## Background
A rental firm hires out self-driving transport robots to warehouses, hospitals and small plants, by the week. It needs an indoor robot with a shelf rack on its back. Hirers' staff knock it about, load it carelessly and leave it with a flat battery, and the firm's own mechanics repair it between hires.

## Goals
- Carry 100 kg on the deck, the rack included, with at least 70 kg of that left for goods. All the goods may stand on the top level.
- Three shelf levels, each at least 550 x 340 mm clear, the lower two at least 290 mm high.
- Drive at 1.5 m/s forward and 0.3 m/s in reverse, climb 5% slopes, and cross 20 mm sills both ways.
- Stop from full speed, laden, within 0.8 m on a level dry floor.
- Run 10 hours on a charge.
- Notice people and obstacles on every side.
- Have a stop button 0.8 to 1.3 m above the floor.
- Let one person push a dead robot away.
- Let a mechanic change a broken cover or a bent rack member with hand tools.

## Constraints
- At most 1,000 x 650 mm in plan, 1,300 mm high without goods, and 100 kg empty with its rack. It must turn on the spot in a 1.2 m aisle.
- The deck takes the firm's existing top modules: four M10 threads on 620 x 410 mm.
- The firm's docks touch two contacts on the front centreline, 89 and 140 mm above the floor, with 24 V and 25 A.
- 24 V system, dry indoor use, IP20, ISO 3691-4.
- 500 robots a year. Works cost aim 12,000 EUR; tooling at most 60,000 EUR in all.
- The maker builds small vehicles. It has machining, fabrication, painting and assembly, and suppliers for castings, forgings, plastics, rubber, composites, timber, profiles, springs and electronics.

---

## What the load asks of the floor
I budget 65 kg for the base and 15 kg for the rack. Laden, 65 + 100 = 165 kg moves. Starting at 0.5 m/s² on a 5% slope takes 165 x (0.5 + 0.49) = 163 N, or about 200 N with caster drag. The hardest case for stability is a full-speed stop with 85 kg on the top level.

## Choices that set the layout

| Question | Taken | Rejected | What decides |
|---|---|---|---|
| Where to drive | two driven wheels 35 mm behind the middle | driven axle at the rear end | turning circle 1.08 m against 1.58 m; the aisle is 1.2 m |
| How the drives carry | frame on four casters, each drive sprung | drives fixed to the frame | with the rear casters on a 20 mm sill, fixed wheels would hang 10 to 12 mm in the air |
| All-round sight | two 270° scanners at opposite corners | one in front; one per corner | one leaves the rear blind; four double the dearest bought part |
| Covers | vacuum-formed ABS | injection moulding; sheet steel | large moulds would use up the tooling money; steel keeps its dents |
| Rack | screwed aluminium profile | welded 30 x 2 steel tube | 1.1 kg/m against 1.7 kg/m, and a bent rail can be changed |

## Wheels that grip whatever the load
Each drive trails on a rocker, pivoted 160 mm ahead of its axle. A spring 60 mm behind the axle gives 2.81 N/mm x 63 mm = 177 N. At the wheel that is 177 x 220/160 = 243 N, and the drive's own weight brings it to about 290 N.

The pivot is 62.5 mm above the floor, so driving adds 62.5/160 = 0.39 of the traction to the wheel load, and braking takes as much off. At a friction of 0.6 the two wheels push with 450 N and brake with 280 N. With caster drag, braking gives about 1.8 m/s².

The rocker lets the wheel rise 20 mm and drop 12.5 mm, which covers the 12 mm above. Rubber rings end the travel.

| Item | Needed | Available |
|---|---|---|
| Wheel torque | 100 N x 0.0625 m = 6.3 Nm | 10 Nm rated, 20 Nm peak |
| Wheel speed | 1.5 m/s on 125 mm = 229 rpm | 229 rpm; motor at 3,440 rpm through 15:1 |
| Outer output bearing, level floor | 441 N at the wheel x 104.5/68 = 0.68 kN | 6003, about 6 kN |
| Rocker bushes, level floor | about 0.5 kN on 14 x 16 mm = 2.2 MPa | PTFE-lined plain bushes, about 140 MPa in slow movement |
| Wheel key, 5 x 16 mm, on its flank | 20 Nm / 7.5 mm / (2 x 11 mm) = 121 MPa | 11SMnPb30 flange, yields at about 300 MPa |
| Tread on hub | 367 N on twelve 8 mm pegs = 0.6 MPa | moulded TPU, tensile strength about 30 MPa |

Each motor has a spring-applied brake with a latching release lever, reached through the front caster's arch. A switch behind the lever keeps the robot from driving until the lever is home.

## Payload straight into the casters
The M10 pads stand 1 mm proud of the deck through windows in the shell, so a module rests on steel and the shell carries nothing. Under each pad come a 30 mm square tube, a tapped seat and the caster, with axes within 11 mm of each other in length. A bent channel along the middle holds the battery and is the backbone. A tray on each side carries the electrics above and the drives below.

Each scanner hangs on a load post. Its guard is screwed to the frame separately, so a knock on the guard doesn't shift the scanner. The scanners look out through a slot between 182 and 213 mm above the floor.

## A rack without corner brackets
The shelves sit in the profile's slots, just where the nuts of corner brackets would go. Concealed connectors in the rails' cores leave the slots free. Each draws 6 kN, and the joint stays shut to 34 Nm. I estimate 23 Nm at the worst joint in a 1.8 m/s² stop with 85 kg on top, still to be tested. The rails stand nearly 14 mm above the shelves and keep goods from sliding off.

## How each family is made at 500 a year

| Pieces | Material | Process | What it asks of the shape |
|---|---|---|---|
| Shell, side and end covers | ABS, 3 mm | vacuum formed, routed | draft, round edges; both end covers share a tool |
| Corner guards, sensor caps | ABS | injection moulded | small moulds, even walls, draft |
| Channel, trays, brackets of the frame; drive forks, scanner brackets and guards, switch and socket plates | S235, 2 to 6 mm | laser cut, bent, powder coated; the frame's welded first | bend radii, room for welds |
| Posts, beams, pads, seats | S235 tube and bar | sawn, drilled; some milled | stock sections |
| Rocker; spring spigot under the tray | S235; hardened shaft sleeve | cut, turned, welded, reamed | bush seats reamed in line after welding |
| Drive spring; buffers | spring steel; NBR | coiled; die cut | closed ends; flat rings |
| Wheel | 11SMnPb30 flange, 6061-T6 hub, TPU tread | turned; tread moulded on | grooves and holes in the rim |
| Electronics shelf and shield, end plates, straps, sensor and camera brackets | galvanised DX51D | laser cut, bent | no paint |
| Battery box | stainless 304, 1.5 mm | laser cut, folded | hardened clinch nuts |
| Dock contacts; their block; battery runners | brass C360; acetal | milled; runners laser cut | open pockets |
| Rack members; shelves | 6063-T6; 6061-T6 | extruded, sawn, anodised; laser cut, coated | one section throughout |
| End panels; gaskets; light covers | acrylic; PVC; PC | laser cut; extruded | flat or constant section |
| Circuit boards | FR4 | reflow | on standoffs |

Gearmotors, casters, scanners, cameras, ultrasonic sensors, battery packs, controllers, contactors and rack connectors are bought.

## Ten hours from one battery
24 V x 40 Ah is 960 Wh, of which 860 Wh is usable. Electronics at an estimated mean of 57 W take 570 Wh, and driving 20 km about 260 Wh. That leaves 30 Wh.

## Current, signals and stopping
The battery lead is 16 mm² behind a 50 A fuse. Drive current passes a 40 A fuse and two contactors in series. Scanners, stop button, brake levers and encoders report to a safety controller, which opens both contactors. A plug in the charging socket also holds them open. Motor leads rise above the rocker's pivot, where the motor moves least. Looms in the channel are tied to its walls before the electronics shelf closes it.

## Building and mending it
1. Weld and coat the frame; fit sensors, scanners and casters.
2. Build each rocker aside, bolt it in from below with its spring slack, let the frame's weight set the spring, then fit the stop screw.
3. Fit switches, and dock contacts with their cable already screwed on; slide in the battery from the rear.
4. Lay the looms; fit the electronics, lower covers, shell and corner guards.
5. Build the rack lying on its side, bolt it on and fit the stop box.

Lower covers are held by M3 screws below the shell's edge, the front one also by four M4 screws. Rack rails come free when their set screws are slackened and the neighbouring side or post is drawn off. The shell comes off only after the rack, which I accept.

## Check against the brief
The load sensors, the flank and rear sensors and the shelf's mark that I ask for below are not yet in the model that follows. They hold up its release, and so do the battery's size and, until it's measured, the downhill stop; the sills wait for the buyer's answer.
- **100 kg with rack, 70 kg of goods:** met. The rack's pieces add up to about 20 kg, 5 over budget, which leaves 80 kg.
- **All goods on top:** missed toward both ends of the shelf. I estimate that the rear casters lift in a full stop once the centre of 85 kg lies more than 110 mm ahead of the shelf's middle. Behind the middle the limit is 190 mm, and a hard stop in reverse then still nods the robot by about 1°. Every 100 mm of height in the goods' centre costs another 18 mm. The shelf needs a mark, but a mark won't stop careless loading: load sensors under the rack's feet must make the safety controller slow the robot, or hold it, when the goods stand too far out. The sensors can't tell how high the goods reach, so the limits have to be worked out and tested for the tallest load allowed, which the mark must state; the sensors also add cost. How they sit between the rack's feet and the deck, and how their signals reach the safety controller safely, is still to be worked out.
- **Levels:** met, 642 x 380 mm clear, 330 mm high. On the middle level the stop box and its cable reach about 80 mm in from the rear, which leaves about 560 mm of length at full height.
- **Envelope:** met, 890 x 580 x 1,156 mm. **Aisle:** met, 1.08 m.
- **Mass:** met. The pieces add up to nearer 89 kg, over my 80 kg budget but under the 100 kg allowed; to be weighed.
- **Speeds, 5% slope:** met, as in the drive table.
- **20 mm sills:** missed. I expect a laden robot to stall in reverse; forward is to be tested. Beside the wheels the rocker hangs to 24.5 mm above the floor. A cure in the robot would take much larger wheels and a new frame, so I ask the buyer: may ramps be laid at the sills, 20 mm / 0.05 = 400 mm long on each side?
- **Stop in 0.8 m:** about 0.63 m of braking at a friction of 0.6, which leaves 0.17 m, or 0.11 s, for the reaction; to be tested. If the reaction takes longer, the drive springs must press harder, and the limits for the goods be worked out again. Down a 5% slope it is about 0.85 m, and more on a smoother floor, so I set the scanners' stop fields to reach beyond the longest laden stop measured down such a slope, reaction included. That stop is still to be measured.
- **Ten hours:** to be tested; the margin is thin. It is under 4% of the usable charge, and the pack loses more than that with age, so the pack must be larger or the electronics draw less.
- **Sight on every side:** missed for low things beside the robot, and for overhanging ones beside and behind it. The scanners cover all sides at their height, which is to be tested, but below it the cameras and ultrasonic sensors look only ahead, behind and past the front corners, and well above it only the cameras look, ahead. Both flanks need sensors of their own, and the rear needs one that sees up to the rack's top. The two side ultrasonic sensors count only in forward travel, since in reverse a caster stands beside their beam.
- **Stop button:** met, 1.09 m.
- **Pushing by hand:** release fitted; effort to be tested.
- **Repair with hand tools:** met for the rack and, once the rack is off, for the shell. To be tested for the lower covers: their flange stands 17 mm up behind the shell's edge, and they may not come out with the shell in place. If they don't, the flange must end at the shell's edge.
- **M10 pattern, dock contacts, 24 V:** met: four M10 on 620 x 410 mm; contacts on the centreline at 89 and 140 mm, with 6 mm² leads and a 30 A fuse for the dock's 25 A.
- **500 a year:** the processes suit it.
- **IP20, ISO 3691-4:** to be tested; the safety functions' performance levels have to be calculated as well.
- **Cost and tooling:** not costed. Both must be priced before release, against 12,000 and 60,000 EUR. Formed covers, the shared end tool, two scanners and a single rack section serve them.

design.py (build123d, millimetres) builds the pieces and their assembly, and ends with product, the parts list, where each made piece names the folder of its shop programs. Its other words: bodies: what moves as one, the first standing still; joins: how the copies of a body hold; joints: a tree, each at 0 in the pose drawn; stops: copies that meet at the end of a range; couples: gears, screws, belts and cables; rolls: how it runs on the floor; springs: their two ends; order: each copy with the way it comes from, and how far; show: about six seconds of the product at work; along: threaded on before the wire is fixed; carries: the load of its use; yearly: how many are made in a year; spec: the ratings, loads, sizes and flows of such a product; drives: what moves each axis; tools: tool points with their payload; harnesses: wires and cables with their ends, holds and runs, cut to length. Part 1 of 4:

FILE: design.py
"""Autonomous mobile robot for 100 kg, with a shelf rack. x forward, y left, z up."""
import math
from functools import cache

from build123d import *


# Top shell
LENGTH, WIDTH, DECK_Z, FLOOR_GAP = 890, 580, 352, 50
SHELL_X, SHELL_Y, SHELL_CORNER = 427.4, 272.4, 50
SHELL_Z, SHOULDER_Z, SHOULDER_R, SHELL_DRAFT = 213, 315, 6, 1
BULGE_R, BULGE_RUN = 55, 240
DECK_X, DECK_Y, DECK_R, COVE_R = 375, 221, 7, 37
SKIN = 3  # wall of the formed covers
PAD_X, PAD_Y, PAD_WINDOW, WINDOW_R, PAD_EDGE_R = 310, 205, 32, 3, 1.5
SOCKET_WINDOWS = [(142, 175.5, 60, 30), (278.5, 152.5, 37, 60)]
DECK_SOCKETS = {"stop": (278.5, 167), "power": (278.5, 138), "aerial": (157, 174), "network": (127, 174)}
CAMERA_X, CAMERA_Y, CAMERA_Z, CAMERA_SLOT = 394, 39, 278, (47, 28)
CAMERA_SCREWS = [(-22.5, 0), (22.5, 0)]

# Lower covers
LEDGE_Z, ARCH_Z, FLANGE_Z = 182, 139, 230
COVER_EDGE_R, COVER_FOOT_R, COVER_DRAFT = 10, 20, 2  # the walls lean so that they leave the tool
SIDE_Y, SIDE_DEPTH, SIDE_SKIRT, SIDE_ARCH_R = 220, 50, 179, 70
SIDE_SPAN, SIDE_FLANGE = (-341, 370), (-291, 322)
END_X, END_DEPTH, END_SKIRT, END_ARCH_R = 378, 44, 116, 56
END_SPAN, END_FLANGE = (-218, 185), (-176, 141)
CASTER_RELIEF, DRIVE_RELIEF = 32, 25  # the side cover's lower wall stops short of casters and drive
COVER_HOLE, LIGHT_HOLE, TRIM_R = 5, 14, 5
SKIRT_STAY_PITCH, SKIRT_PLAY = 200, 0.5
COVER_SCREW_Z, SIDE_SCREWS = 207, (-255, -85, 85, 255)  # a driver reaches them under the shell's edge
LIGHT_Z, SIDE_LIGHT, END_LIGHT, SIDE_LIGHT_PLUG, END_LIGHT_PLUG = 193, 570, 270, 110, 58
SONAR_X, SONAR_Y, SONAR_Z, SONAR_PITCH, SONAR_D = 404, 134, 160, 26, 16
SIDE_SONAR, SIDE_SONAR_TURN, HOLDER, HOLDER_SCREWS = (361, 100, 86), 30, (66, 26, 7), 56
CONTACT_ZS, CONTACT_SIZE, CONTACT_SCREW_Y = (89, 140), (30, 24), 30
CONTACT_BLOCK, CONTACT_DEPTH, CONTACT_POCKET = (76, 90, 17), 16, 11
CONTACT_R, CONTACT_TAP, CONTACT_SINK, CONTACT_BOSS, CONTACT_WASHER_T = 3.5, 10.5, (11, 8), (13.5, 6.2), 1.5
GUARD_AT, GUARD_R, GUARD_WIDTH, GUARD_TAIL, GUARD_TOP = (372, 220), 50, 54, -30, 180
GUARD_STUDS, GUARD_SEAT, GUARD_GROMMET = [(-18, 14), (-18, -14)], 3.5, 9

# Wheels and drives
AXLE_X, TRACK, WHEEL_D, WHEEL_WIDTH = -35, 445, 125, 32
HUB_D = 109  # leaves a tread that is thin enough to mould
HUB_RECESS, HUB_WELL, RECESS_DEPTH = 82, 56, 6
HUB_LENGTH, SHAFT_D, KEY, KEYWAY = 22, 15, (5, 16), 2.3
WHEEL_BOLTS, WHEEL_PCD = 6, 36
FLANGE_D, FLANGE_T, FLANGE_PILOT = 48, 16, 24
TREAD_KEYS, TREAD_KEY = (-9, 9), (3, 1)  # grooves in the rim that hold the tread sideways
TREAD_PEGS, TREAD_PEG = 12, (8, 2.5)  # holes in the rim that the tread fills: 20 N m shears these pegs with 0.6 MPa
CASTER_X, CASTER_Y, CASTER_TRAIL, CASTER_DROP = 305.5, 203, 38, 94
CASTERS = {"front left": (1, 1, 10), "front right": (1, -1, 10), "rear left": (-1, 1, -10), "rear right": (-1, -1, 5)}
CASTER_FLATS, CASTER_NECK = 22, 12  # the stem's hexagon takes an open spanner, 9 thick
# The frame stands on its four casters. Each drive trails on a rocker, and a spring presses its wheel down with 290 N at any load.
# Driving adds 0.39 of the tractive force to that, and braking takes as much off. At a friction of 0.6 the two wheels push with 450 N
# (a laden start on 5% asks 200) and stop the laden robot at 1.8 m/s2. The controller starts it at 0.5 m/s2, and reverses at 0.3 m/s.
# All casters stay down in that stop with 85 kg up to 110 ahead of the top shelf's middle, or 240 ahead of the lowest shelf's
PIVOT_AHEAD, DROOP, BUMP = 160, 4.5, 7.2  # degrees: the wheel goes 12.5 down and 20 up, for a 20 mm sill under any one axle
SPRING_BEHIND, SPRING_Y = 60, 160
SPRING_D, SPRING_WIRE, SPRING_COILS, SPRING_FREE = 38, 3.2, 9, 140  # 2.8 N/mm: 177 N as fitted, 129 to 255 N over the travel
SPRING_SEAT, SPRING_SEAT_RISE, SPRING_POCKET, SPRING_SEAT_HOLE = (45, 10), 6, (39, 3), 20
SPRING_BOSS = [(40, 4), (30, 9), (16, 15)]  # flange, spigot and nose: diameter, and depth under the wing
DROOP_SCREW, DROOP_THREAD, DROOP_WASHER = (10, 100), 13, (30, 10.5, 2.5)  # shoulder screw to ISO 7379, washer to ISO 7093
SLEEVE_D, SLEEVE_BORE, SLEEVE_LENGTH, END_PLAY = 14, 8.2, 94, 0.5  # the sleeve is f7, as its bushes ask
BUSH_D, BUSH_LENGTH, BUSH_FLANGE = 16, 17, (22, 1)  # flanged plain bush 14 x 16 x 17 to ISO 3547, in an H7 seat
PIVOT_TUBE_D, PIVOT_SPIGOT, SPIGOT_PLAY, PIVOT_BOSS = 25, 22, 0.05, 18
CAGE_HALF, CAGE_T, CAGE_LUG, CAGE_NECK, CAGE_WINDOW = 48, 5, 12, 30, (82, 26)
CAGE_STUDS = [(x, y) for x in (-34, 34) for y in (-24, 24)]
CARRIER_Y, CARRIER_T, CARRIER_R, PILOT_D, GEAR_PCD = -21.5, 10, 35, 42, 54
CARRIER_HEEL = (-70, -38)
BUFFER_D, BUFFER_BORE, BUFFER_T = 28, 9.5, 6  # it grips the droop screw's shank, and keeps the washer on its head
LEVER_Z, LEVER_KNOB, LEVER_THROW, LEVER_DIP = 18, (0, 92, 36), 12, 18  # the brake's hand release
MOTOR_TILT, MOTOR_DEPTH, RATIO = 17, 49, 15
GEAR_LENGTH, MOTOR_LENGTH, BRAKE_LENGTH, ENCODER_LENGTH = 75, 85, 25, 20

# Frame
PLATE, TRAY, TUBE, TUBE_WALL, PAD_T = 3, 2, 30, 2, 12
TUNNEL_X, TUNNEL_Y, TUNNEL_TOP, TUNNEL_WINDOW = 370, 93, 200, (300, 324, 18, 36)
WING_X, WING_WALL_X, WING_TOP, WING_LIP = 327, 272, 260, 58
BEAM_TOP, PAD_TOP, PAD_BORE, VENT_D = 346, 353, (22, 18), 3.5
POST_X = 299  # inboard of the load pads, which leaves the scanners room behind them
EAR_Y, EAR_SCREW_Z, GUSSET_XS = 110, 185, {1: 192, -1: -172}
GROMMET_XS, GROMMET_Z, GROMMET_D = (-190, 40), 225, 32
SONAR_FOOT_X, SONAR_FOOT_PITCH = 352, 15
STRAP_Y, STRAP_FOOT_X = 76, -285
SOCKET_PLATE, SOCKET_PLATE_TOP, SOCKET_PLATE_SCREWS = (106, 293), 348, (190, 245)

# Scanners and the switch corner, in frames whose X points out along the diagonal
SCANNER_AT, SCANNER_Z, SCANNER_HEIGHT, SCANNER_HEAD = (384, 229), 154, 152, 61
SCANNER_BACK, SCANNER_HALF, DISC_T, DISC_DROP, DISC_AHEAD = -54, 51, 6, 6, 7
SCANNER_SCREWS, SCANNER_SCREW_Z, SCANNER_GAP, LEVELLING = (-39, -5), 231, 1, 2  # slots level it by 1.3 degrees each way
SCANNER_PLUGS, SCANNER_PLUG_Z = {"M12 8": (-20, 15.2), "M8 4": (-38, 11.2)}, 287
DISC_SCREWS = [(-61, -32), (-77, -14), (-128, -28)]
STAY_T, STAY_HEIGHT, STAY_Y, STAY_Z, STAY_PITCH = 5, 64, -29, 231, 44
PANEL_FACE, PANEL_FOOT = -33, [(-50, 8), (-50, 30)]
DISCONNECT_AT, ROCKER_AT, CHARGE_SOCKET_AT = (12, 248), (1, 199), (22, 199)
CHARGE_PINS = [(0, -3.5), (0, 3.5), (-4.5, 0), (4.5, 0)]  # plus, minus and the break contact
DISCONNECT_PEGS, DISCONNECT_PEG_D = [(0, -17), (0, 17)], 4  # they key the switch to its panel: 3 N m shears them with 7 MPa

# Battery and electronics
BOX, BOX_T, PACK = (300, 160, 132.5), 1.5, (290, 150, 118)
LID_SCREWS, LID_SCREW_DROP, HANDLE_Z, HANDLE_SCREWS = (-120, 120), 10, 68, [(x, y) for x in (-36, 0, 36) for y in (16, -16)]
LID_FLANGE, LID_PLAY, BOX_RELIEF = 18, 0.1, 3 * BOX_T
RUNNER_LENGTH, RUNNER_T, RUNNER_Z, RUNNER_PLAY, RUNNER_SCREWS = 220, 10, 40, 1, (-80, 80)
PAD_GAP, HOLD_DOWN_GAP = 2.4, 1
LEAD_X, LEAD_PITCH, BMS_AT, CONNECTOR_X = 20, 16, (-110, -48), -62
SHELF_SPAN, SHELF_HALF, SHELF_SCREWS = (-215, 285), 88, (-203, -35, 135, 273)
LEFT_RAIL, RIGHT_RAIL = (-85, 172, 310, 280), (-125, -160, 100, 60)  # x, y, length, pitch of the screws
FUSES_X, CHARGE_RELAY_X, CONTACTOR_XS = -180, 42, (-65, -15)
CIRCUITS = {"socket": -27, "stabiliser": -9, "dock": 9, "drive": 27}
STABILISER_AT, STABILISER_SCREWS = (-82, 120), [(-84, 0), (84, 0)]
ROUTER_AT, ROUTER_SCREWS = (240, -160), [(0, -22), (0, 22)]
COMPUTER_AT, COMPUTER_SCREWS = (206, 0), [(x, y) for x in (-62, 62) for y in (-18, 18)]
CONTROLLER_AT, CONTROLLER_SCREWS = (62, 0), [(x, y) for x in (-62, 62) for y in (-32, 32)]
MAIN_BOARD_AT, MAIN_BOARD = (-130, 0), (130, 96)
LIGHT_BOARD_AT, LIGHT_BOARD = (-14, -156), (70, 60)
MAIN_PLUGS = {"J1": (-16, 39), "J2": (20, 39), "J3": (42, -38), "J4": (-16, -38), "J5": (57, 22), "J6": (-40, -38), "J7": (-56, 0), "J8": (16, -39)}
LIGHT_PLUGS = {"J1": (-19, 24), "J2": (8, 24), "J3": (30, -4), "J4": (30, 10)}
BOARD_T, BOARD_INSET, BOARD_LIFT = 1.6, 4.5, 10
SPEAKER_AT, SPEAKER_SCREWS = (43, -154), [(-16, -16), (16, 16)]
SHIELD_AT, SHIELD, SHIELD_T, SHIELD_SCREWS = (6, -156), (120, 72, 62), 1, [(-68, 0), (68, 0)]

# Rack
PROFILE, PROFILE_WALL, SLOT, SLOT_ROOM, SLOT_LIP, SLOT_FLOOR, CORE_D = 30, 2, 8, 16.5, 2.5, 8.5, 12
RACK_X, RACK_LEVELS = 336, (419, 779, 1139)
SHEET_T, SHEET_GRIP, GASKET_GAP, GASKET_WALL = 3, 5, 3.4, 1  # a coated shelf is 3.15 thick
# Each rail's end has a bought connector: an anchor, a steel cross bush and an M10 set screw, which draws 6 kN at 18 N m.
# The joint stays shut to 34 N m; 85 kg on the top shelf ask 23 N m of it at 1.8 m/s2, and 29 N m at 3 m/s2.
ANCHOR_AT, CROSS_BUSH_D, SET_D = 20, 16, 10
ANCHOR_HEAD, ANCHOR_SEAT, ANCHOR_HOLE, FOOT_HOLE = (15.6, 3), 2, 5, 6.2
SET_LENGTH, SET_TIP, SET_RESERVE = 12, 2.5, 0.6  # when the joint is tight the set screw could draw 0.6 more
FOOT_BRACKET, FOOT_SCREW_Z = (40, 28, 4), 27
STOP_BOX, STOP_LID, STOP_BOX_Y = (120, 80, 56), 8, -129
STOP_BUTTONS, STOP_SCREWS, STOP_GLAND = [(-25, 7), (23, 7)], (-42, 42), (0, 4)

# Sizes that follow from these
AXLE_Z = WHEEL_D / 2
WING_Z = AXLE_Z + CASTER_DROP
BAY_Z, SHELF_Z = WING_Z + PLATE, WING_TOP + TRAY
BEAM_Z = BEAM_TOP - TUBE / 2
PAD_HEIGHT = PAD_TOP - BEAM_TOP + TUBE
POST_LENGTH = PAD_TOP - PAD_HEIGHT - BAY_Z - PAD_T
SEAT_LENGTH = 2 * (CASTER_X - POST_X + TUBE / 2 + 1)
PIVOT_X, SPRING_X = AXLE_X + PIVOT_AHEAD, AXLE_X - SPRING_BEHIND
SPRING_Z = AXLE_Z + SPRING_SEAT_RISE + SPRING_SEAT[1] - SPRING_POCKET[1]
SPRING_FITTED = WING_Z - SPRING_BOSS[0][1] - SPRING_Z
SPRING_SEAT_SPAN = (-SPRING_SEAT[0] / 2, TRACK / 2 + CARRIER_Y - CARRIER_T - SPRING_Y)
PIVOT_TUBE_LENGTH = SLEEVE_LENGTH - END_PLAY - 2 * BUSH_FLANGE[1]
PIVOT_Y = TRACK / 2 + CARRIER_Y - PIVOT_TUBE_LENGTH / 2
SHOULDER = CARRIER_T - CARRIER_Y - WHEEL_WIDTH / 2  # from the gearbox's flange to the hub
BOX_X = BOX[0] / 2 + LID_PLAY + BOX_T - TUNNEL_X
CONTACT_Z = sum(CONTACT_ZS) / 2
CONTACT_REACH = END_X + END_DEPTH - SKIN - CONTACT_BLOCK[2] - TUNNEL_X - TRAY
RACK_HEIGHT = RACK_LEVELS[2] + PROFILE / 2 - PAD_TOP
LONG_RAIL, END_RAIL = 2 * RACK_X - PROFILE, 2 * PAD_Y - PROFILE
RACK_BAY = RACK_LEVELS[1] - RACK_LEVELS[0] - PROFILE
SIDE_FORM = (SIDE_SPAN, SIDE_SKIRT, SIDE_ARCH_R, SIDE_DEPTH)
END_FORM = (END_SPAN, END_SKIRT, END_ARCH_R, END_DEPTH)

CLEAR = {3: 3.4, 4: 4.5, 5: 5.5, 6: 6.6, 8: 8.4, 10: 11, 12: 13.5}
CLINCH = {3: (4.2, 6.3, 1.5), 4: (5.4, 7.9, 2), 5: (6.4, 8.7, 2)}  # self-clinching nuts: hole, body, height
RIVET_NUT_D = 6  # M4
SUNK_HEAD = 2.24  # ISO 10642, in thread diameters
BOTH = (1, -1)
CORNERS = [(1, 1), (-1, 1), (-1, -1), (1, -1)]
EX, EY, EZ = Vector(1, 0, 0), Vector(0, 1, 0), Vector(0, 0, 1)
ON = (Align.CENTER, Align.CENTER, Align.MIN)
CUT = Mode.SUBTRACT
HALF_TURN = Rot(0, 0, 180)
SCANNER_CORNER = Location((*SCANNER_AT, 0), (0, 0, 45))
SWITCH_CORNER = Location((-GUARD_AT[0], GUARD_AT[1], 0), (0, 0, 135))

# Sockets of the bought units: kind, middle of the mouth, way out, way along the pins
MOUTH_DEPTH = 2.5
MOUTHS = {"SB50": (35.7, 16.2), "MR60": (19.2, 8.2), "RJ45": (13.7, 13.2), "USB-A": (16.2, 8.2), "SMA": (9.2, 9.2),
          "Micro-Fit 2x1": (4.1, 7.1), "Micro-Fit 2x2": (7.1, 7.1), "Micro-Fit 2x3": (10.1, 7.1), "Micro-Fit 2x4": (13.1, 7.1),
          "pluggable 3.81 2": (8.6, 11.2), "pluggable 3.81 4": (16.2, 11.2), "pluggable 3.81 6": (23.9, 11.2), "pluggable 3.81 8": (31.5, 11.2)}
PORTS = {
    "Motor controller": {"supply": ("SB50", (-34, 42, 16), EY, EX), "can": ("Micro-Fit 2x2", (-56, 12, 16), -EX, EY),
                         "enable": ("Micro-Fit 2x1", (-56, -12, 16), -EX, EY), "logic": ("Micro-Fit 2x3", (-38, -42, 7), -EY, EX),
                         **{f"{side} {name}": (kind, (x, s * 42, z), EY * s, EX) for side, s in (("left", 1), ("right", -1))
                            for name, kind, x, z in (("motor", "MR60", 4, 9), ("encoder", "Micro-Fit 2x4", 44, 7.5))}},
    "Computer": {"left camera": ("USB-A", (56, CAMERA_Y, 16), EX, EY), "right camera": ("USB-A", (56, -CAMERA_Y, 16), EX, EY),
                 "supply": ("pluggable 3.81 2", (-20, -58, 26), -EY, EX), "serial": ("Micro-Fit 2x2", (-42, -58, 26), -EY, EX),
                 "network": ("RJ45", (38, -58, 26), -EY, EX),
                 "front scanner": ("Micro-Fit 2x3", (56, 4, 16), EX, EY), "rear scanner": ("Micro-Fit 2x3", (10, -58, 26), -EY, EX)},
    "Access point": {"supply": ("pluggable 3.81 2", (-40, 0, 80), EZ, EX), "safety": ("RJ45", (-18, 0, 80), EZ, EX),
                     "computer": ("RJ45", (2, 0, 80), EZ, EX), "deck": ("RJ45", (22, 0, 80), EZ, EX), "aerial": ("SMA", (40, 0, 80), EZ, EX)},
    "Safety controller": {"rear scanner": ("pluggable 3.81 6", (-34, 24, 120), EZ, EY), "supply": ("pluggable 3.81 4", (-11, 30, 120), EZ, EY),
                          "outputs": ("pluggable 3.81 8", (34, 26, 120), EZ, EY), "front scanner": ("pluggable 3.81 6", (11, 0, 120), EZ, EY),
                          "stop": ("pluggable 3.81 6", (-11, -14, 120), EZ, EY), "drive": ("pluggable 3.81 6", (34, -12, 120), EZ, EY),
                          "left speed": ("Micro-Fit 2x3", (45, 34, 76), EX, EY), "right speed": ("Micro-Fit 2x3", (45, -16, 63), EX, EY),
                          "left brake": ("Micro-Fit 2x2", (45, 34, 88), EX, EY), "right brake": ("Micro-Fit 2x2", (45, -3, 63), EX, EY),
                          "network": ("RJ45", (45, -20, 100), EX, EY), "charger": ("Micro-Fit 2x1", (-45, 0, 100), -EX, EY)},
}


# ---------------------------------------------------------------- features

def frame(origin, x, z):
    return Plane(origin, x_dir=x, z_dir=z).location


def facing(origin, z):
    return Plane(origin, z_dir=z).location


def point(place, *at):
    return (place * Pos(*at)).position


def rect(x0, x1, y0, y1, r=0, mode=Mode.ADD):
    with Locations(((x0 + x1) / 2, (y0 + y1) / 2)):
        if r:
            RectangleRounded(abs(x1 - x0), abs(y1 - y0), r, mode=mode)
        else:
            Rectangle(abs(x1 - x0), abs(y1 - y0), mode=mode)


def circles(d, *spots, mode=CUT):
    with Locations(*spots):
        Circle(d / 2, mode=mode)


def mirrored(*half):
    """A polygon that is symmetric about Y, from its right half."""
    Polygon(*half, *[(-x, y) for x, y in half[::-1] if x], align=None)


def block(xs, ys, zs, r=0, mode=Mode.ADD):
    """A block between limits; a single number is a size about the middle."""
    xs, ys = ((-v / 2, v / 2) if isinstance(v, (int, float)) else v for v in (xs, ys))
    with BuildSketch(Plane.XY.offset(zs[0])) as plan:
        rect(*xs, *ys, r)
    extrude(plan.sketch, zs[1] - zs[0], mode=mode)


def boss(d, length, way, *spots, mode=Mode.ADD):
    with Locations([facing(spot, way) for spot in spots]):
        Cylinder(d / 2, length, align=ON, mode=mode)


def holes(d, depth, way, *spots):
    boss(d, depth, way, *spots, mode=CUT)


def drilled(d, depth, way, *spots, mode=CUT):
    """Blind holes that end in the point of a 118 degree drill."""
    boss(d, depth, way, *spots, mode=mode)
    with Locations([facing(Vector(spot) + way.normalized() * depth, way) for spot in spots]):
        Cone(d / 2, 0, 0.3 * d, align=ON, mode=mode)


def countersinks(d, clear, depth, out, *spots):
    """Seats for ISO 10642 heads."""
    with Locations([facing(spot, out) for spot in spots]):
        CounterSinkHole(clear / 2, SUNK_HEAD * d / 2, depth, 90)


def turned(*points, mode=Mode.ADD):
    """Revolves a section of (radius, z) points about Z."""
    with BuildSketch(Plane.XZ) as section:
        Polygon(*points, align=None)
    revolve(section.sketch, Axis.Z, mode=mode)


def folded(plane, span, t, *points):
    """Bent sheet between two offsets of the plane. points: one face; the metal lies to their left; inside radius t."""
    face = [Vector(p) for p in points]
    lefts = [EZ.cross((b - a).normalized()) for a, b in zip(face, face[1:])]
    back = [p + (m + n) * (t / (1 + m.dot(n))) for p, m, n in zip(face, lefts[:1] + lefts, lefts + lefts[-1:])]
    with BuildSketch(plane.offset(span[0])) as section:
        Polygon(*face, *back[::-1], align=None)
        for k, (m, n) in enumerate(zip(lefts, lefts[1:]), 1):
            outer, inner = (face[k], back[k]) if m.cross(n).Z > 0 else (back[k], face[k])
            fillet(section.vertices().sort_by_distance(inner)[0], t)
            fillet(section.vertices().sort_by_distance(outer)[0], 2 * t)
    extrude(section.sketch, span[1] - span[0], dir=plane.z_dir)


def creases(part):
    """The edges at which two faces meet at an angle."""
    sides = {}
    for face in part.faces():
        for edge in face.edges():
            sides.setdefault(edge, []).append(face.normal_at(edge @ 0.5))
    return [edge for edge, normals in sides.items() if normals[0].dot(normals[-1]) < 0.9]


def about(at, spots, z=0):
    return [(at[0] + x, at[1] + y, z) for x, y in spots]


def board_holes(size):
    places = CORNERS + [(0, 1), (0, -1)] * (size == MAIN_BOARD)
    return [(a * (size[0] / 2 - BOARD_INSET), b * (size[1] / 2 - BOARD_INSET)) for a, b in places]


def rail_holes(rail):
    return [(s * rail[3] / 2, 0) for s in BOTH]


def cage_studs(side, z):
    return about((PIVOT_X, side * PIVOT_Y), CAGE_STUDS, z)


def wheel_bolts():
    return [tuple(Vector(WHEEL_PCD / 2, 0).rotate(Axis.Z, 360 * k / WHEEL_BOLTS))[:2] for k in range(WHEEL_BOLTS)]


def gear_bolts(tilt):
    return [tuple(Vector(GEAR_PCD / 2, 0).rotate(Axis.Z, 45 + tilt + 90 * k))[:2] for k in range(4)]


# ---------------------------------------------------------------- covers

def shell_plan(inset):
    """The shell in plan: two plain corners, and two that swell over the scanners."""
    swell = Vector(LENGTH / 2 - BULGE_R, WIDTH / 2 - BULGE_R)
    rise = WIDTH / 2 - SHELL_Y
    lean = 2 * math.degrees(math.atan(rise / BULGE_RUN))
    x, y, r = SHELL_X - inset, SHELL_Y - inset, SHELL_CORNER - inset
    on_bulge = [swell + Vector(BULGE_R - inset, 0).rotate(Axis.Z, a) for a in (-lean, 45, 90 + lean)]
    with BuildSketch() as plan:
        with BuildLine():
            for s in (1, -1):
                first, crown, last = (p * s for p in on_bulge)
                Line((s * x, s * (r - y)), (s * x, s * (swell.Y - BULGE_RUN)))
                TangentArc((s * x, s * (swell.Y - BULGE_RUN)), first, tangent=(0, s))
                ThreePointArc(first, crown, last)
                TangentArc((s * (swell.X - BULGE_RUN), s * y), last, tangent=(s, 0))
                Line((s * (swell.X - BULGE_RUN), s * y), (s * (r - x), s * y))
                TangentArc((s * (r - x), s * y), (-s * x, s * (y - r)), tangent=(-s, 0))
        make_face()
    return plan.sketch


def cove_section(inset):
    """From the deck's edge over its round and down the cove to the shoulder."""
    low, top = SHOULDER_Z - SHELL_Z - inset, DECK_Z - SHELL_Z - inset
    turn = math.degrees(math.acos(1 - (top - low) / (DECK_R + COVE_R)))
    with BuildSketch() as section:
        with BuildLine():
            edge = JernArc((0, top), (1, 0), DECK_R - inset, -turn)
            cove = JernArc(edge @ 1, edge % 1, COVE_R + inset, turn)
            Polyline(cove @ 1, (0, low), (0, top))
        make_face()
    return section.sketch


@cache
def shell_body(inset):
    with BuildPart() as body:
        extrude(shell_plan(inset), SHOULDER_Z - SHELL_Z - inset, dir=(0, 0, 1))
        draft(body.faces().filter_by(Plane.XY, reverse=True), Plane.XY, SHELL_DRAFT)
        fillet(body.edges().group_by(Axis.Z)[-1], SHOULDER_R - inset)
        with Locations((0, 0, SHOULDER_Z - SHELL_Z - inset)):
            Box(2 * DECK_X, 2 * DECK_Y, DECK_Z - SHOULDER_Z, align=ON)
        for k, (sx, sy) in enumerate(CORNERS):
            corner = (sx * DECK_X, sy * DECK_Y, 0)
            section = Location(corner, (0, 0, 90 * k)) * (Plane.XZ * cove_section(inset))
            extrude(section, 2 * (DECK_X if k % 2 else DECK_Y), dir=Vector(0, -1, 0).rotate(Axis.Z, 90 * k))
            revolve(section, Axis(corner, (0, 0, 1)), 90)
    return body.part


def make_top_shell():
    with BuildPart() as shell:
        add(shell_body(0))
        add(shell_body(SKIN), mode=CUT)
        with BuildSketch(Plane.XY.offset(DECK_Z - SHELL_Z)):
            with GridLocations(2 * PAD_X, 2 * PAD_Y, 2, 2):
                RectangleRounded(PAD_WINDOW, PAD_WINDOW, WINDOW_R)
            for x, y, along, across in SOCKET_WINDOWS:
                with Locations((x, y)):
                    RectangleRounded(along, across, WINDOW_R)
        extrude(amount=-SKIN, mode=CUT)
        with BuildSketch(Plane.YZ.offset(LENGTH / 2)):
            with Locations([(s * CAMERA_Y, CAMERA_Z - SHELL_Z) for s in BOTH]):
                SlotOverall(*CAMERA_SLOT)
        extrude(amount=-30, mode=CUT)
    return shell.part


@cache
def cover_body(span, skirt, arch_r, depth, inset):
    """A lower cover's swelling: a skirt between two caster arches. Y is up from its foot, Z outward."""
    left, right, half = span[0] + inset, span[1] - inset, skirt - inset
    arch, ledge = ARCH_Z - FLOOR_GAP + inset, LEDGE_Z - FLOOR_GAP - inset
    with BuildPart() as body:
        with BuildSketch() as outline:
            Polygon((-half, inset), (half, inset), (half, arch), (right, arch), (right, ledge), (left, ledge),
                    (left, arch), (-half, arch), align=None)
            fillet([v for v in outline.vertices() if abs(abs(v.X) - half) < 0.01 and v.Y > arch - 1], arch_r + inset)
        extrude(amount=depth - inset)
        draft(body.faces().filter_by(Plane.XY, reverse=True), Plane.XY, COVER_DRAFT)
        fillet(body.edges().group_by(Axis.Z)[-1].sort_by(Axis.Y)[0], COVER_FOOT_R - inset)
        fillet([e for e in creases(body.part) if e.center().Z > 1], COVER_EDGE_R - inset)
    return body.part


def mitres(flange, depth):
    """What a cover's ends give up to scanner and corner guard: a slant of 45 degrees from each end of its flange."""
    rise = depth - COVER_EDGE_R - SKIN - 1
    with BuildPart() as wedges:
        with BuildSketch(Plane.XZ.offset(FLOOR_GAP - ARCH_Z + 16)):
            for at, way in zip(flange, (-1, 1)):
                Polygon(*[(at + way * x, z) for x, z in ((10, 0), (80, 0), (80, rise), (rise + 10, rise))][::way], align=None)
        extrude(amount=ARCH_Z - LEDGE_Z - 32)
    return list(wedges.solids())


def side_reliefs():
    """The mitres, and the steps by which the lower wall clears casters and drive."""
    end, step = SIDE_SPAN[1] - 11, SIDE_SKIRT + SIDE_ARCH_R + 5
    half = [(end, 0), (end - 16, CASTER_RELIEF), (step + 20, CASTER_RELIEF), (step, DRIVE_RELIEF)]
    with BuildPart() as steps:
        with BuildSketch(Plane.XZ.offset(16)):
            Polygon(*half, *[(-x, z) for x, z in half[::-1]], align=None)
        extrude(amount=FLOOR_GAP - ARCH_Z - 30)
    return [steps.solid(), *mitres(SIDE_FLANGE, SIDE_DEPTH)]


def lower_cover(form, flange, reliefs, screws, plug):
    with BuildPart() as cover:
        add(cover_body(*form, 0))
        with BuildSketch(Plane(origin=(0, LEDGE_Z - FLOOR_GAP, 0))) as upstand:
            rect(flange[0] - 7, flange[1] + 7, -1, 0)
            rect(*flange, 0, FLANGE_Z - LEDGE_Z)
            fillet([v for v in upstand.vertices() if round(v.X) in flange], TRIM_R)
        extrude(amount=SKIN)
        add(cover_body(*form, SKIN), mode=CUT)
        add(reliefs, mode=CUT)
        with BuildSketch():
            with Locations([(x, COVER_SCREW_Z - FLOOR_GAP) for x in screws]):
                Circle(COVER_HOLE / 2)
            with Locations((plug, LIGHT_Z - FLOOR_GAP)):
                Circle(LIGHT_HOLE / 2)
        extrude(amount=SKIN, mode=CUT)
    return cover.part


def make_side_cover():
    return lower_cover(SIDE_FORM, SIDE_FLANGE, side_reliefs(), SIDE_SCREWS, SIDE_LIGHT_PLUG)


def make_rear_cover():
    with BuildPart() as cover:
        add(lower_cover(END_FORM, END_FLANGE, mitres(END_FLANGE, END_DEPTH), (-EAR_Y, EAR_Y), END_LIGHT_PLUG))
        with Locations([(s * SONAR_Y, SONAR_Z - FLOOR_GAP, END_DEPTH) for s in BOTH]):
            with GridLocations(SONAR_PITCH, 0, 2, 1):
                Hole(SONAR_D / 2 + 1, 2 * SKIN)
    return cover.part


def front_screws():
    return [(s * CONTACT_SCREW_Y, z - FLOOR_GAP, END_DEPTH) for s in BOTH for z in CONTACT_ZS]


def make_front_cover():
    with BuildPart() as cover:
        add(make_rear_cover())
        with BuildSketch(Plane.XY.offset(END_DEPTH)):
            with Locations([(0, z - FLOOR_GAP) for z in CONTACT_ZS]):
                RectangleRounded(CONTACT_SIZE[0] + 2, CONTACT_SIZE[1] + 2, 4)
        extrude(amount=-SKIN, mode=CUT)
        countersinks(4, COVER_HOLE, SKIN, EZ, *front_screws())
    return cover.part


def guard_body(inset):
    with BuildPart() as body:
        with BuildSketch():
            Circle(GUARD_R - inset)
            rect(GUARD_TAIL + inset, GUARD_R + 1, inset - GUARD_WIDTH / 2, GUARD_WIDTH / 2 - inset, mode=Mode.INTERSECT)
        extrude(amount=GUARD_TOP - ARCH_Z - inset)
        draft(body.faces().filter_by(Plane.XY, reverse=True), Plane.XY, 1.5)
        fillet(body.edges().group_by(Axis.Z)[-1].filter_by(GeomType.CIRCLE), COVER_EDGE_R - inset)
        fillet([e for e in creases(body.part) if e.center().Z > 1], 4 - inset)
    return body.part


def guard_step():
    """What the guard's tail gives up to the wing that it stands on."""
    with BuildPart() as step:
        with BuildSketch(Plane.XZ):
            Polygon((-40, 0), (26, 0), (14, BAY_Z - ARCH_Z), (-40, BAY_Z - ARCH_Z), align=None)
        extrude(amount=GUARD_WIDTH, both=True)
    return step.part


def guard_bosses():
    seat = Plane.XY.offset(BAY_Z + GUARD_SEAT - ARCH_Z)
    with BuildPart() as bosses:
        with BuildSketch(seat):
            circles(9, *GUARD_STUDS, mode=Mode.ADD)
        extrude(amount=GUARD_TOP - BAY_Z - GUARD_SEAT - 2, taper=-1)
        with BuildSketch(seat):
            circles(3.4, *GUARD_STUDS, mode=Mode.ADD)
        extrude(amount=GUARD_TOP - BAY_Z - GUARD_SEAT - SKIN, taper=0.6, mode=CUT)
    return bosses.part


def make_corner_guard():
    """A moulded hood on two ball studs. It is lifted and drawn out by hand, which opens the way to the disconnect and the charge socket."""
    with BuildPart() as guard:
        add(guard_body(0))
        add([guard_body(SKIN), guard_step()], mode=CUT)
        add(guard_bosses())
    return guard.part


def make_guard_stud():
    with BuildPart() as stud:
        turned((0, -12), (0.4, -12), (2.1, -9), (2.1, 0), (2.5, 0), (2.5, 8), (3.2, 9), (3.2, 10.5), (1.8, 12.5), (0, 12.5))
        add(panel_nut(4, 8, 2))
    return stud.part


def make_guard_grommet():
    r = GUARD_GROMMET / 2
    with BuildPart() as rubber:
        turned((2.5, -1.5), (r + 1, -1.5), (r + 1.5, 0), (r, 0), (r, PLATE), (r + 1.5, PLATE), (r + 1, PLATE + 1.5), (2.5, PLATE + 1.5))
    return rubber.part


def diffuser(length):
    """An opal channel over the LED strip."""
    with BuildPart() as channel:
        with BuildSketch(Plane.YZ) as section:
            rect(-8.5, 8.5, 0, 5)
            fillet(section.vertices().group_by(Axis.Y)[-1], 2.5)
            rect(-6.5, 6.5, -2, 3.2, 0.8, mode=CUT)
        extrude(amount=length / 2, both=True)
    return channel.part


def make_side_diffuser():
    return diffuser(SIDE_LIGHT)


def make_end_diffuser():
    return diffuser(END_LIGHT)


def led_strip(length, plug):
    with BuildPart() as strip:
        block(length - 10, 12, (0, 1))
        with Locations((0, 0, 1)), GridLocations(30, 0, length // 30, 1):
            Box(5, 5, 1.6, align=ON)
        block((plug - 5, plug + 5), 6, (-7, 0))
        block((plug - 4, plug + 4), 4.6, (-7, -2), mode=CUT)  # JST PH socket
    return strip.part


def make_side_led_strip():
    return led_strip(SIDE_LIGHT, SIDE_LIGHT_PLUG)


def make_end_led_strip():
    return led_strip(END_LIGHT, END_LIGHT_PLUG)


# ---------------------------------------------------------------- welded frame

def make_tunnel():
    """The backbone: a channel that holds the battery."""
    high = TUNNEL_TOP - FLOOR_GAP
    x, z = SIDE_SONAR[0], SIDE_SONAR[2] - FLOOR_GAP
    with BuildPart() as tunnel:
        folded(Plane.YZ, (-TUNNEL_X, TUNNEL_X), PLATE, (-TUNNEL_Y, high), (-TUNNEL_Y, 0), (TUNNEL_Y, 0), (TUNNEL_Y, high))
        with BuildSketch(Plane.XZ):
            rect(x - 13, x + 3, z - 8, z + 8, 2)
            rect(*TUNNEL_WINDOW, 2)
            circles(CLEAR[3], *[(BOX_X + at, PLATE + RUNNER_Z) for at in RUNNER_SCREWS], mode=Mode.ADD)
            circles(3, *[(a * SONAR_FOOT_X, SONAR_Z - FLOOR_GAP + b * SONAR_FOOT_PITCH / 2) for a, b in CORNERS], mode=Mode.ADD)
        extrude(amount=TUNNEL_Y, both=True, mode=CUT)
    return tunnel.part


def wing(side, standoffs, threads):
    """A tray beside the tunnel: casters and drive hang under it, the electrics stand on it."""
    turn = Location() if side > 0 else HALF_TURN
    top, wall = WING_TOP - WING_Z - PLATE, FLANGE_Z + 2 - WING_Z
    with BuildPart() as tray:
        folded(Plane(turn * Plane.YZ.location), (-WING_X, WING_X), PLATE,
               (WING_LIP, top), (TUNNEL_Y, top), (TUNNEL_Y, 0), (SIDE_Y, 0), (SIDE_Y, wall))
        for s in BOTH:  # the outer wall ends short of the posts, in a bend relief
            block((s * WING_WALL_X, s * WING_X), (side * (SIDE_Y - 9), side * SIDE_Y), (0, wall), mode=CUT)
            block((s * (WING_WALL_X + 4), s * WING_X), (side * (SIDE_Y - 9), side * SIDE_Y), (0, PLATE))
        with BuildSketch(turn):  # ledges for the scanner's guard and for the corner guard
            Polygon((WING_X, 126), (376, 146), (376, 171), (366, 181), (WING_X, 181), align=None)
            Polygon((-WING_X, SIDE_Y), (-336, SIDE_Y), (-349, 233), (-385, 197), (-374, 186), (-374, 146), (-WING_X, 126), align=None)
        extrude(amount=PLATE)
        with BuildSketch(), Locations((PIVOT_X, side * PIVOT_Y)):  # the motor's leads rise through here
            RectangleRounded(*CAGE_WINDOW, 6)
        extrude(amount=PLATE, mode=CUT)
        holes(CLEAR[12], PLATE, EZ, *[(s * CASTER_X, side * CASTER_Y, 0) for s in BOTH])
        holes(CLEAR[6], PLATE, EZ, *cage_studs(side, 0))
        holes(CLEAR[8], PLATE, EZ, *[point(turn * SCANNER_CORNER, *p) for p in DISC_SCREWS])
        holes(GUARD_GROMMET, PLATE, EZ, *[point(turn * SWITCH_CORNER, *p) for p in GUARD_STUDS])
        holes(3, PLATE, EZ, *threads, *[(x, side * STRAP_Y, top) for x in (STRAP_FOOT_X, *SHELF_SCREWS)])
        if standoffs:
            holes(CLINCH[3][0], PLATE, EZ, *standoffs)
        holes(GROMMET_D, PLATE, EY * side, *[(x, side * TUNNEL_Y, GROMMET_Z - WING_Z) for x in GROMMET_XS])
        holes(3, PLATE, EY * -side, *[(x, side * SIDE_Y, COVER_SCREW_Z - WING_Z) for x in SIDE_SCREWS])
        holes(LIGHT_HOLE + 6, PLATE, EY * -side, (-side * SIDE_LIGHT_PLUG, side * SIDE_Y, LIGHT_Z - WING_Z))
    return tray.part


def make_left_wing():
    return wing(1, [], about(LEFT_RAIL, rail_holes(LEFT_RAIL)) + about(STABILISER_AT, STABILISER_SCREWS)
                + [point(SWITCH_CORNER, *p) for p in PANEL_FOOT])


def make_right_wing():
    return wing(-1, about(LIGHT_BOARD_AT, board_holes(LIGHT_BOARD)), about(SPEAKER_AT, SPEAKER_SCREWS)
                + about(RIGHT_RAIL, rail_holes(RIGHT_RAIL)) + about(ROUTER_AT, ROUTER_SCREWS) + about(SHIELD_AT, SHIELD_SCREWS))


def make_gusset():
    with BuildPart() as gusset:
        with BuildSketch():
            Polygon((0, -10), (0, -90), (14, -90), (118, -14), (118, 0), (10, 0), align=None)
        extrude(amount=PLATE)
    return gusset.part


def make_battery_stop():
    """Its flange keeps the battery's front end down."""
    high = BOX[2] + BOX_T + HOLD_DOWN_GAP
    with BuildPart() as stop:
        with BuildSketch():
            mirrored((TUNNEL_Y - 9, 0), (TUNNEL_Y - PLATE, 6), (TUNNEL_Y - PLATE, 125))
            circles(60, (-42, 62), (42, 62))
        extrude(amount=PLATE)
        folded(Plane.YZ, (-60, 60), PLATE, (high - 15, 0), (high, 0), (high, -22))
    return stop.part


def make_end_ear():
    """Carries an end plate and an end cover."""
    half = (COVER_SCREW_Z - EAR_SCREW_Z) / 2
    with BuildPart() as ear:
        folded(Plane.XY, (-half - 9, half + 9), PLATE, (-28, 0), (0, 0), (0, 28))
        holes(3, PLATE, -EX, *[(0, EAR_Y - TUNNEL_Y, s * half) for s in BOTH])
    return ear.part


def make_cover_lip():
    """The foot of an end cover slides onto it."""
    with BuildPart() as lip:
        folded(Plane.XZ, (-22, 22), TRAY, (25, -3), (15, 0), (-25, 0))
    return lip.part


def square_tube(length):
    with BuildPart() as tube:
        with BuildSketch():
            RectangleRounded(TUBE, TUBE, 2 * TUBE_WALL)
            RectangleRounded(TUBE - 2 * TUBE_WALL, TUBE - 2 * TUBE_WALL, TUBE_WALL, mode=CUT)
        extrude(amount=length / 2, both=True)
    return tube.part


def make_load_post():
    with BuildPart() as post:
        add(square_tube(POST_LENGTH))
        holes(VENT_D, TUBE_WALL, EX, (-TUBE / 2, 0, 0))  # lets the air out in welding
    return post.part


def make_skirt_stay():
    """Backs a side cover's skirt beside the drive wheel, and takes its lower edge in a fork. X is out from the wing's wall, Y up from the skirt's foot."""
    top, out, edge = WING_Z - FLOOR_GAP, SIDE_DEPTH - SKIN - SKIRT_PLAY, DRIVE_RELIEF - SKIRT_PLAY
    over = SKIN + 1 + 2 * SKIRT_PLAY
    with BuildPart() as stay:
        with BuildSketch() as outline:
            Polygon((-36, top), (-36, top - 8), (edge - 8, 14), (edge - 8, -4), (edge + 8, -4), (edge + 8, -1), (edge + 5, 0), (edge, 0),
                    (edge, over), (out, over), (out, 36), (-6, top - 8), (-6, top), align=None)
            fillet(outline.vertices().sort_by_distance((out, over))[0], COVER_FOOT_R - SKIN)
        extrude(amount=PLATE)
    return stay.part


def make_guard_seat():
    """Under the wing's ledge: takes knocks on the scanner's guard into the tunnel."""
    with BuildPart() as seat:
        with BuildSketch():
            Polygon((296, TUNNEL_Y), (322, TUNNEL_Y), (322, 115), (332, 134), (371, 150), (371, 169), (364, 176), (332, 176), (296, 140), align=None)
            circles(6, *[point(SCANNER_CORNER, *p) for p in DISC_SCREWS])
        extrude(amount=DISC_DROP)
    return seat.part


def make_long_beam():
    with BuildPart() as beam:
        add(square_tube(2 * PAD_X - TUBE))
        holes(RIVET_NUT_D, TUBE_WALL, -EX, *[(TUBE / 2, 0, z) for z in SOCKET_PLATE_SCREWS])
    return beam.part


def make_cross_beam():
    with BuildPart() as beam:
        add(square_tube(2 * PAD_Y - TUBE))
        holes(RIVET_NUT_D, TUBE_WALL, -EX, *[(TUBE / 2, 0, s * STRAP_Y) for s in BOTH])
    return beam.part


def make_load_pad():
    """A corner of the top frame: two beams end on it, and it stands on a post."""
    with BuildPart() as pad:
        block(TUBE, TUBE, (0, PAD_HEIGHT), 2 * TUBE_WALL)
        fillet(pad.edges().group_by(Axis.Z)[-1], PAD_EDGE_R)
        Hole(5)  # M10 x 1.5
        drilled(*PAD_BORE, EZ, (0, 0, 0))
    return pad.part


def make_caster_seat():
    with BuildPart() as seat:
        block(SEAT_LENGTH, TUBE, (0, PAD_T))
        holes(12, PAD_T, EZ, (0, CASTER_Y - PAD_Y, 0))  # M12 for the caster's stem
    return seat.part


# ---------------------------------------------------------------- casters, bought

def make_caster_stem():
    with BuildPart() as stem:
        turned((0, -30), (16, -30), (16, -25), (10, -25), (10, -13), (16, -13), (16, -CASTER_NECK), (6, -CASTER_NECK), (6, 14), (5, 15), (0, 15))
        add(Pos(0, 0, -CASTER_NECK) * panel_nut(10, CASTER_FLATS, CASTER_NECK))
    return stem.part


def make_caster_fork():
    axle = Vector(-CASTER_TRAIL, -CASTER_DROP)
    fore, aft = (axle + Vector(25, 0).rotate(Axis.Z, a) for a in (-30, 165))
    with BuildPart() as fork:
        with BuildSketch(Plane.XZ):
            with BuildLine():
                Polyline((-28, -16), (-28, -14), (30, -14), (30, -26))
                Spline((30, -26), (14, -56), fore, tangents=((0, -1), (-0.5, -0.866)))
                ThreePointArc(fore, axle - Vector(0, 25), aft)
                Spline(aft, (-46, -44), (-28, -16), tangents=((0.259, 0.966), (0.3, 1)))
            make_face()
        extrude(amount=30, both=True)
        with BuildSketch():  # round in front, and slimmer toward the axle
            with Locations((-40, 0)):
                SlotOverall(137, 57)
        with BuildSketch(Plane.XY.offset(-125)):
            with Locations((-40, 0)):
                SlotOverall(123, 43)
        loft(mode=Mode.INTERSECT)
        turned((0, -125), (75, -125), (75, -66), (29.5, -21), (16, -14), (0, -14), mode=Mode.INTERSECT)
        hub = (axle.X, 0, axle.Y)
        for s in BOTH:
            boss(16, 24.5, EY * s, hub)
            holes(WHEEL_D + 6, WHEEL_WIDTH / 2 + 1, EY * s, hub)
            boss(8, WHEEL_WIDTH / 2 + 2, EY * s, hub)
        turned((0, -30.2), (16.05, -30.2), (16.05, -24.95), (10.05, -24.95), (10.05, 0), (0, 0), mode=CUT)
        turned((11, -15), (15.5, -15), (15.5, -13.05), (11, -13.05))  # the swivel's ball race
    return fork.part


def make_caster_wheel():
    half = [(4.03, 16.9), (10, 16.9), (11, 16), (42, 15), (43, 13), (46, 13), (47, 15.5), (53, 15.5)]
    with BuildPart() as wheel:
        turned(*[(r, -z) for r, z in half], *half[::-1])
    return wheel.part


def make_caster_tyre():
    with BuildPart() as tyre:
        with BuildSketch(Plane.XZ) as section:
            rect(53, AXLE_Z, -15, 15)
            fillet(section.vertices().group_by(Axis.X)[-1], 9)
        revolve()
    return tyre.part


# ---------------------------------------------------------------- drives on their rockers

def make_drive_cage():
    """The fork in which a rocker swings. Its legs spring apart to take the sleeve, and the bolt draws them tight on it."""
    half, low = SLEEVE_LENGTH / 2 + CAGE_T, -CASTER_DROP - CAGE_LUG
    with BuildPart() as cage:
        folded(Plane.YZ, (-CAGE_HALF, CAGE_HALF), CAGE_T, (half, low), (half, 0), (-half, 0), (-half, low))
        with BuildSketch(Plane.XZ) as legs:
            mirrored((CAGE_LUG, low), (CAGE_LUG, CAGE_NECK - CASTER_DROP), (CAGE_HALF, -24), (CAGE_HALF, 0))
            fillet([v for v in legs.vertices() if abs(v.X) < CAGE_HALF - 1], 10)
            circles(CLEAR[8], (0, -CASTER_DROP))
        extrude(amount=half, both=True, mode=Mode.INTERSECT)
        block(*CAGE_WINDOW, (-CAGE_T, 0), 6, CUT)
        holes(6, CAGE_T, -EZ, *about((0, 0), CAGE_STUDS))
    return cage.part


def carrier_outline():
    """About the axle: an arm forward to the pivot, a horn up to the wing's buffer, a tail for the spring's seat, and a heel that guards the gearbox."""
    nose, tail, under = PIVOT_AHEAD + PIVOT_BOSS, -SPRING_BEHIND - SPRING_SEAT[0] / 2 - 6, FLOOR_GAP - AXLE_Z
    horn = [Vector(s * BUFFER_D / 2 - PIVOT_AHEAD, CASTER_DROP - BUFFER_T).rotate(Axis.Z, BUMP) + EX * PIVOT_AHEAD for s in BOTH]
    corners = [((tail, 0), 5), ((CARRIER_HEEL[0], under), 5), (CARRIER_HEEL, 10), ((26, CARRIER_HEEL[1]), 25), ((44, under), 10),
               ((nose - 44, under), 10), ((nose - 34, -PIVOT_BOSS), 10), ((nose, -PIVOT_BOSS), 17), ((nose, PIVOT_BOSS), 17),
               ((14, CARRIER_R), 10), (horn[0], 2), (horn[1], 2), ((-28, CARRIER_R), 10), ((tail, 22), 5)]
    with BuildSketch() as outline:
        Polygon(*[at for at, _ in corners], align=None)
        for at, radius in corners:
            if radius:
                fillet(outline.vertices().sort_by_distance(Vector(at))[0], radius)
    return outline.sketch


def make_carrier_plate():
    """One plate serves both sides; the pivot tube is welded into either face."""
    with BuildPart() as plate:
        with BuildSketch():
            add(carrier_outline())
            circles(PILOT_D, (0, 0))  # H7, for the gearbox's pilot
            circles(PIVOT_SPIGOT, (PIVOT_AHEAD, 0))
        extrude(amount=CARRIER_T)
        chamfer([edge for edge in plate.edges() if edge.is_closed], 0.5)
        holes(CLEAR[5], CARRIER_T, EZ, *about((0, 0), gear_bolts(MOTOR_TILT)))
    return plate.part


def make_pivot_tube():
    bore, spigot, r, length = BUSH_D / 2, (PIVOT_SPIGOT - SPIGOT_PLAY) / 2, PIVOT_TUBE_D / 2, PIVOT_TUBE_LENGTH
    with BuildPart() as tube:
        turned((bore, 0.5), (bore + 0.5, 0), (spigot - 0.5, 0), (spigot, 0.5), (spigot, CARRIER_T), (r, CARRIER_T), (r, length),
               (bore + 0.5, length), (bore, length - 0.5))
    return tube.part


def make_pivot_sleeve():
    with BuildPart() as sleeve:
        Cylinder(SLEEVE_D / 2, SLEEVE_LENGTH)
        chamfer(sleeve.edges().filter_by(GeomType.CIRCLE), 0.5)
        Hole(SLEEVE_BORE / 2)
    return sleeve.part


def make_pivot_bush():
    bore, (flange, t) = SLEEVE_D / 2 + 0.02, BUSH_FLANGE
    with BuildPart() as bush:
        turned((bore, t - BUSH_LENGTH), (BUSH_D / 2 - 0.3, t - BUSH_LENGTH), (BUSH_D / 2, t + 0.6 - BUSH_LENGTH), (BUSH_D / 2, 0),
               (flange / 2, 0), (flange / 2, t), (bore, t))
    return bush.part


def ring(outside, bore, length):
    with BuildPart() as sleeve:
        Cylinder(outside / 2, length, align=ON)
        Hole(bore / 2)
    return sleeve.part


def make_buffer():
    return ring(BUFFER_D, BUFFER_BORE, BUFFER_T)


def make_spring_seat():
    """Welded to the rocker's tail. The droop screw passes through it with room for the swing."""
    width, thick = SPRING_SEAT
    with BuildPart() as seat:
        block(SPRING_SEAT_SPAN, width, (0, thick))
        holes(*SPRING_POCKET, -EZ, (0, 0, thick))
        holes(SPRING_SEAT_HOLE, thick, EZ, (0, 0, 0))
    return seat.part

def spring_boss_profile():
    (flange, seat), (spigot, step), (nose, end) = [(d / 2, z) for d, z in SPRING_BOSS]
    return [(flange, seat), (spigot, seat), (spigot, step - 1), (spigot - 1, step), (nose, step), (nose, end)]


def make_spring_boss():
    """Welded under the wing: it centres the spring, and the droop screw hangs in it."""
    with BuildPart() as spigot:
        turned((0, 0), (SPRING_BOSS[0][0] / 2, 0), *spring_boss_profile(), (0, SPRING_BOSS[2][1]))
        Hole(4)  # M8
    return spigot.part


def make_drive_spring():
    return ring(SPRING_D, SPRING_D - 2 * SPRING_WIRE, SPRING_FITTED)


def make_droop_screw():
    d, length = DROOP_SCREW
    with BuildPart() as bolt:
        add(screw(8, length + DROOP_THREAD, 5, (8, 0), (8, 6.4), (7.4, 7)))
        boss(d, length, -EZ, (0, 0, 0))
    return bolt.part


def tread_pegs():
    """Where each peg enters the rim."""
    return [Vector(HUB_D / 2, 0).rotate(Axis.Z, 360 * (k + 0.5) / TREAD_PEGS) for k in range(TREAD_PEGS)]


def tread_keys():
    width, depth = TREAD_KEY
    with BuildSketch(Plane.XZ) as grooves:
        for z in TREAD_KEYS:
            rect(HUB_D / 2 - depth, HUB_D / 2 + 1, z - width / 2, z + width / 2)
    return grooves.sketch


def make_wheel_flange():
    bore, pilot = SHAFT_D / 2, (FLANGE_PILOT - SPIGOT_PLAY) / 2
    with BuildPart() as flange:
        turned((bore, 0.5), (bore + 0.5, 0), (FLANGE_D / 2, 0), (FLANGE_D / 2, FLANGE_T), (pilot, FLANGE_T), (pilot, HUB_LENGTH - 0.5),
               (pilot - 0.5, HUB_LENGTH), (bore, HUB_LENGTH))
        block((0, bore + KEYWAY), KEY[0], (0, HUB_LENGTH), mode=CUT)  # keyway to DIN 6885
        holes(5, FLANGE_T, EZ, *about((0, 0), wheel_bolts()))
    return flange.part


def make_wheel_hub():
    r, half, bore = HUB_D / 2, WHEEL_WIDTH / 2, FLANGE_PILOT / 2
    back, web = FLANGE_T - half, HUB_LENGTH - half
    with BuildPart() as hub:
        turned((bore, back + 0.5), (bore + 0.5, back), (HUB_RECESS / 2, back), (HUB_RECESS / 2, -half), (r, -half), (r, half),
               (HUB_RECESS / 2 + 1, half), (HUB_RECESS / 2, half - 1), (HUB_RECESS / 2, half - RECESS_DEPTH),
               (HUB_WELL / 2, half - RECESS_DEPTH), (HUB_WELL / 2, web), (bore, web))
        holes(CLEAR[5], web - back, EZ, *about((0, 0), wheel_bolts(), back))
        revolve(tread_keys(), Axis.Z, mode=CUT)
        for at in tread_pegs():
            drilled(*TREAD_PEG, -at, at)
    return hub.part


def make_wheel_tread():
    with BuildPart() as tread:
        with BuildSketch(Plane.XZ) as section:
            Polygon((HUB_D / 2, -WHEEL_WIDTH / 2), (AXLE_Z - 0.4, -WHEEL_WIDTH / 2), (AXLE_Z, 0),
                    (AXLE_Z - 0.4, WHEEL_WIDTH / 2), (HUB_D / 2, WHEEL_WIDTH / 2), align=None)
            fillet(section.vertices().group_by(Axis.X)[1], 3)
        revolve()
        revolve(tread_keys(), Axis.Z)
        for at in tread_pegs():
            drilled(*TREAD_PEG, -at, at, mode=Mode.ADD)
    return tread.part


def make_shaft_key():
    with BuildPart() as key:
        with BuildSketch(Plane.YZ.offset(SHAFT_D / 2 - 3)):
            SlotOverall(KEY[1], KEY[0], rotation=90)
        extrude(amount=KEY[0])
    return key.part


def make_wheel_washer():
    return ring(24, 6.4, 2)


# The bought gearmotor. Gearbox: Z along the axle from its flange, X toward the motor. Motor parts: Z along the rotor.

def make_gearbox_housing():
    with BuildPart() as housing:
        turned((0, -82), (30, -82), (33, -79), (33, 0), (PILOT_D / 2 - 0.02, 0), (PILOT_D / 2 - 0.02, 7.5), (PILOT_D / 2 - 0.5, 8), (0, 8))
        boss(56, GEAR_LENGTH, EX, (0, 0, -MOTOR_DEPTH))
        with BuildSketch(Plane((GEAR_LENGTH, 0, -MOTOR_DEPTH), EY, EX)):
            RectangleRounded(60, 60, 7)
        extrude(amount=-8)
        turned((0, -78), (17.5, -78), (17.5, -66), (28, -66), (28, -14), (17.5, -14), (17.5, 0), (15, 0), (15, 8), (0, 8), mode=CUT)
        holes(16.1, GEAR_LENGTH, EX, (0, 0, -MOTOR_DEPTH))
        holes(46, 31, -EX, (GEAR_LENGTH, 0, -MOTOR_DEPTH))
        holes(5, 11, -EZ, *about((0, 0), gear_bolts(0)))
    return housing.part


def make_output_shaft():
    """With the bevel wheel; its teeth aren't drawn."""
    tip = SHOULDER + HUB_LENGTH - 0.5
    with BuildPart() as shaft:
        turned((0, -77), (8.5, -77), (8.5, -68), (11, -68), (11, -41), (17, -41), (26, -38), (26, -31), (11, -29), (11, -10), (8.5, -10),
               (8.5, 0), (10, 0), (10, SHOULDER), (SHAFT_D / 2 - 0.01, SHOULDER), (SHAFT_D / 2 - 0.01, tip - 0.5), (7, tip), (0, tip))
        add(Pos(0, 0, SHOULDER + HUB_LENGTH / 2) * make_shaft_key(), mode=CUT)
        holes(6, 16, -EZ, (0, 0, tip))
    return shaft.part


def make_output_bearing():
    return ring(35, 17.04, 10)  # 6003-2RS


def make_shaft_seal():
    return ring(30, 20.04, 6)


def make_gearbox_input():
    """The planetary stage and the bevel pinion; their teeth aren't drawn."""
    with BuildPart() as stage:
        turned((0, -58), (7.6, -58), (10.6, -49), (8, -49), (8, -30.8), (22, -30.8), (22, -14), (10, -14), (10, -2), (4, -2), (4, -18), (0, -18))
    return stage.part


def make_motor_stator():
    with BuildPart() as stator:
        block(60, 60, (0, MOTOR_LENGTH), 7)
        with BuildSketch(Plane.XY.offset(8)):
            Rectangle(62, 62)
            RectangleRounded(59, 59, 16, mode=CUT)
        extrude(amount=MOTOR_LENGTH - 30, mode=CUT)
        holes(31, MOTOR_LENGTH - 20, EZ, (0, 0, 10))
        holes(8.06, MOTOR_LENGTH, EZ, (0, 0, 0))
    return stator.part


def make_motor_rotor():
    """With the brake's disc and the encoder's."""
    brake, encoder = MOTOR_LENGTH + 4, MOTOR_LENGTH + BRAKE_LENGTH + 8
    with BuildPart() as rotor:
        boss(8, encoder + 20, EZ, (0, 0, -18))
        boss(30, MOTOR_LENGTH - 20.4, EZ, (0, 0, 10.2))
        boss(42, 3, EZ, (0, 0, brake))
        boss(34, 1, EZ, (0, 0, encoder))
    return rotor.part


def make_motor_brake():
    with BuildPart() as brake:
        turned((22, 0), (28, 0), (28, BRAKE_LENGTH), (5, BRAKE_LENGTH), (5, 7.2), (22, 7.2))
        for s in BOTH:
            holes(4.06, 5, EX * -s, (s * 28, 0, LEVER_Z))
    return brake.part


def make_release_switch():
    """On the brake, behind its lever. It is closed only while the lever is home."""
    with BuildPart() as switch:
        block(20, (28, 35), (1, LEVER_Z - 6), 1)
        boss(2.5, 2, EZ, (0, 32, LEVER_Z - 6))
    return switch.part
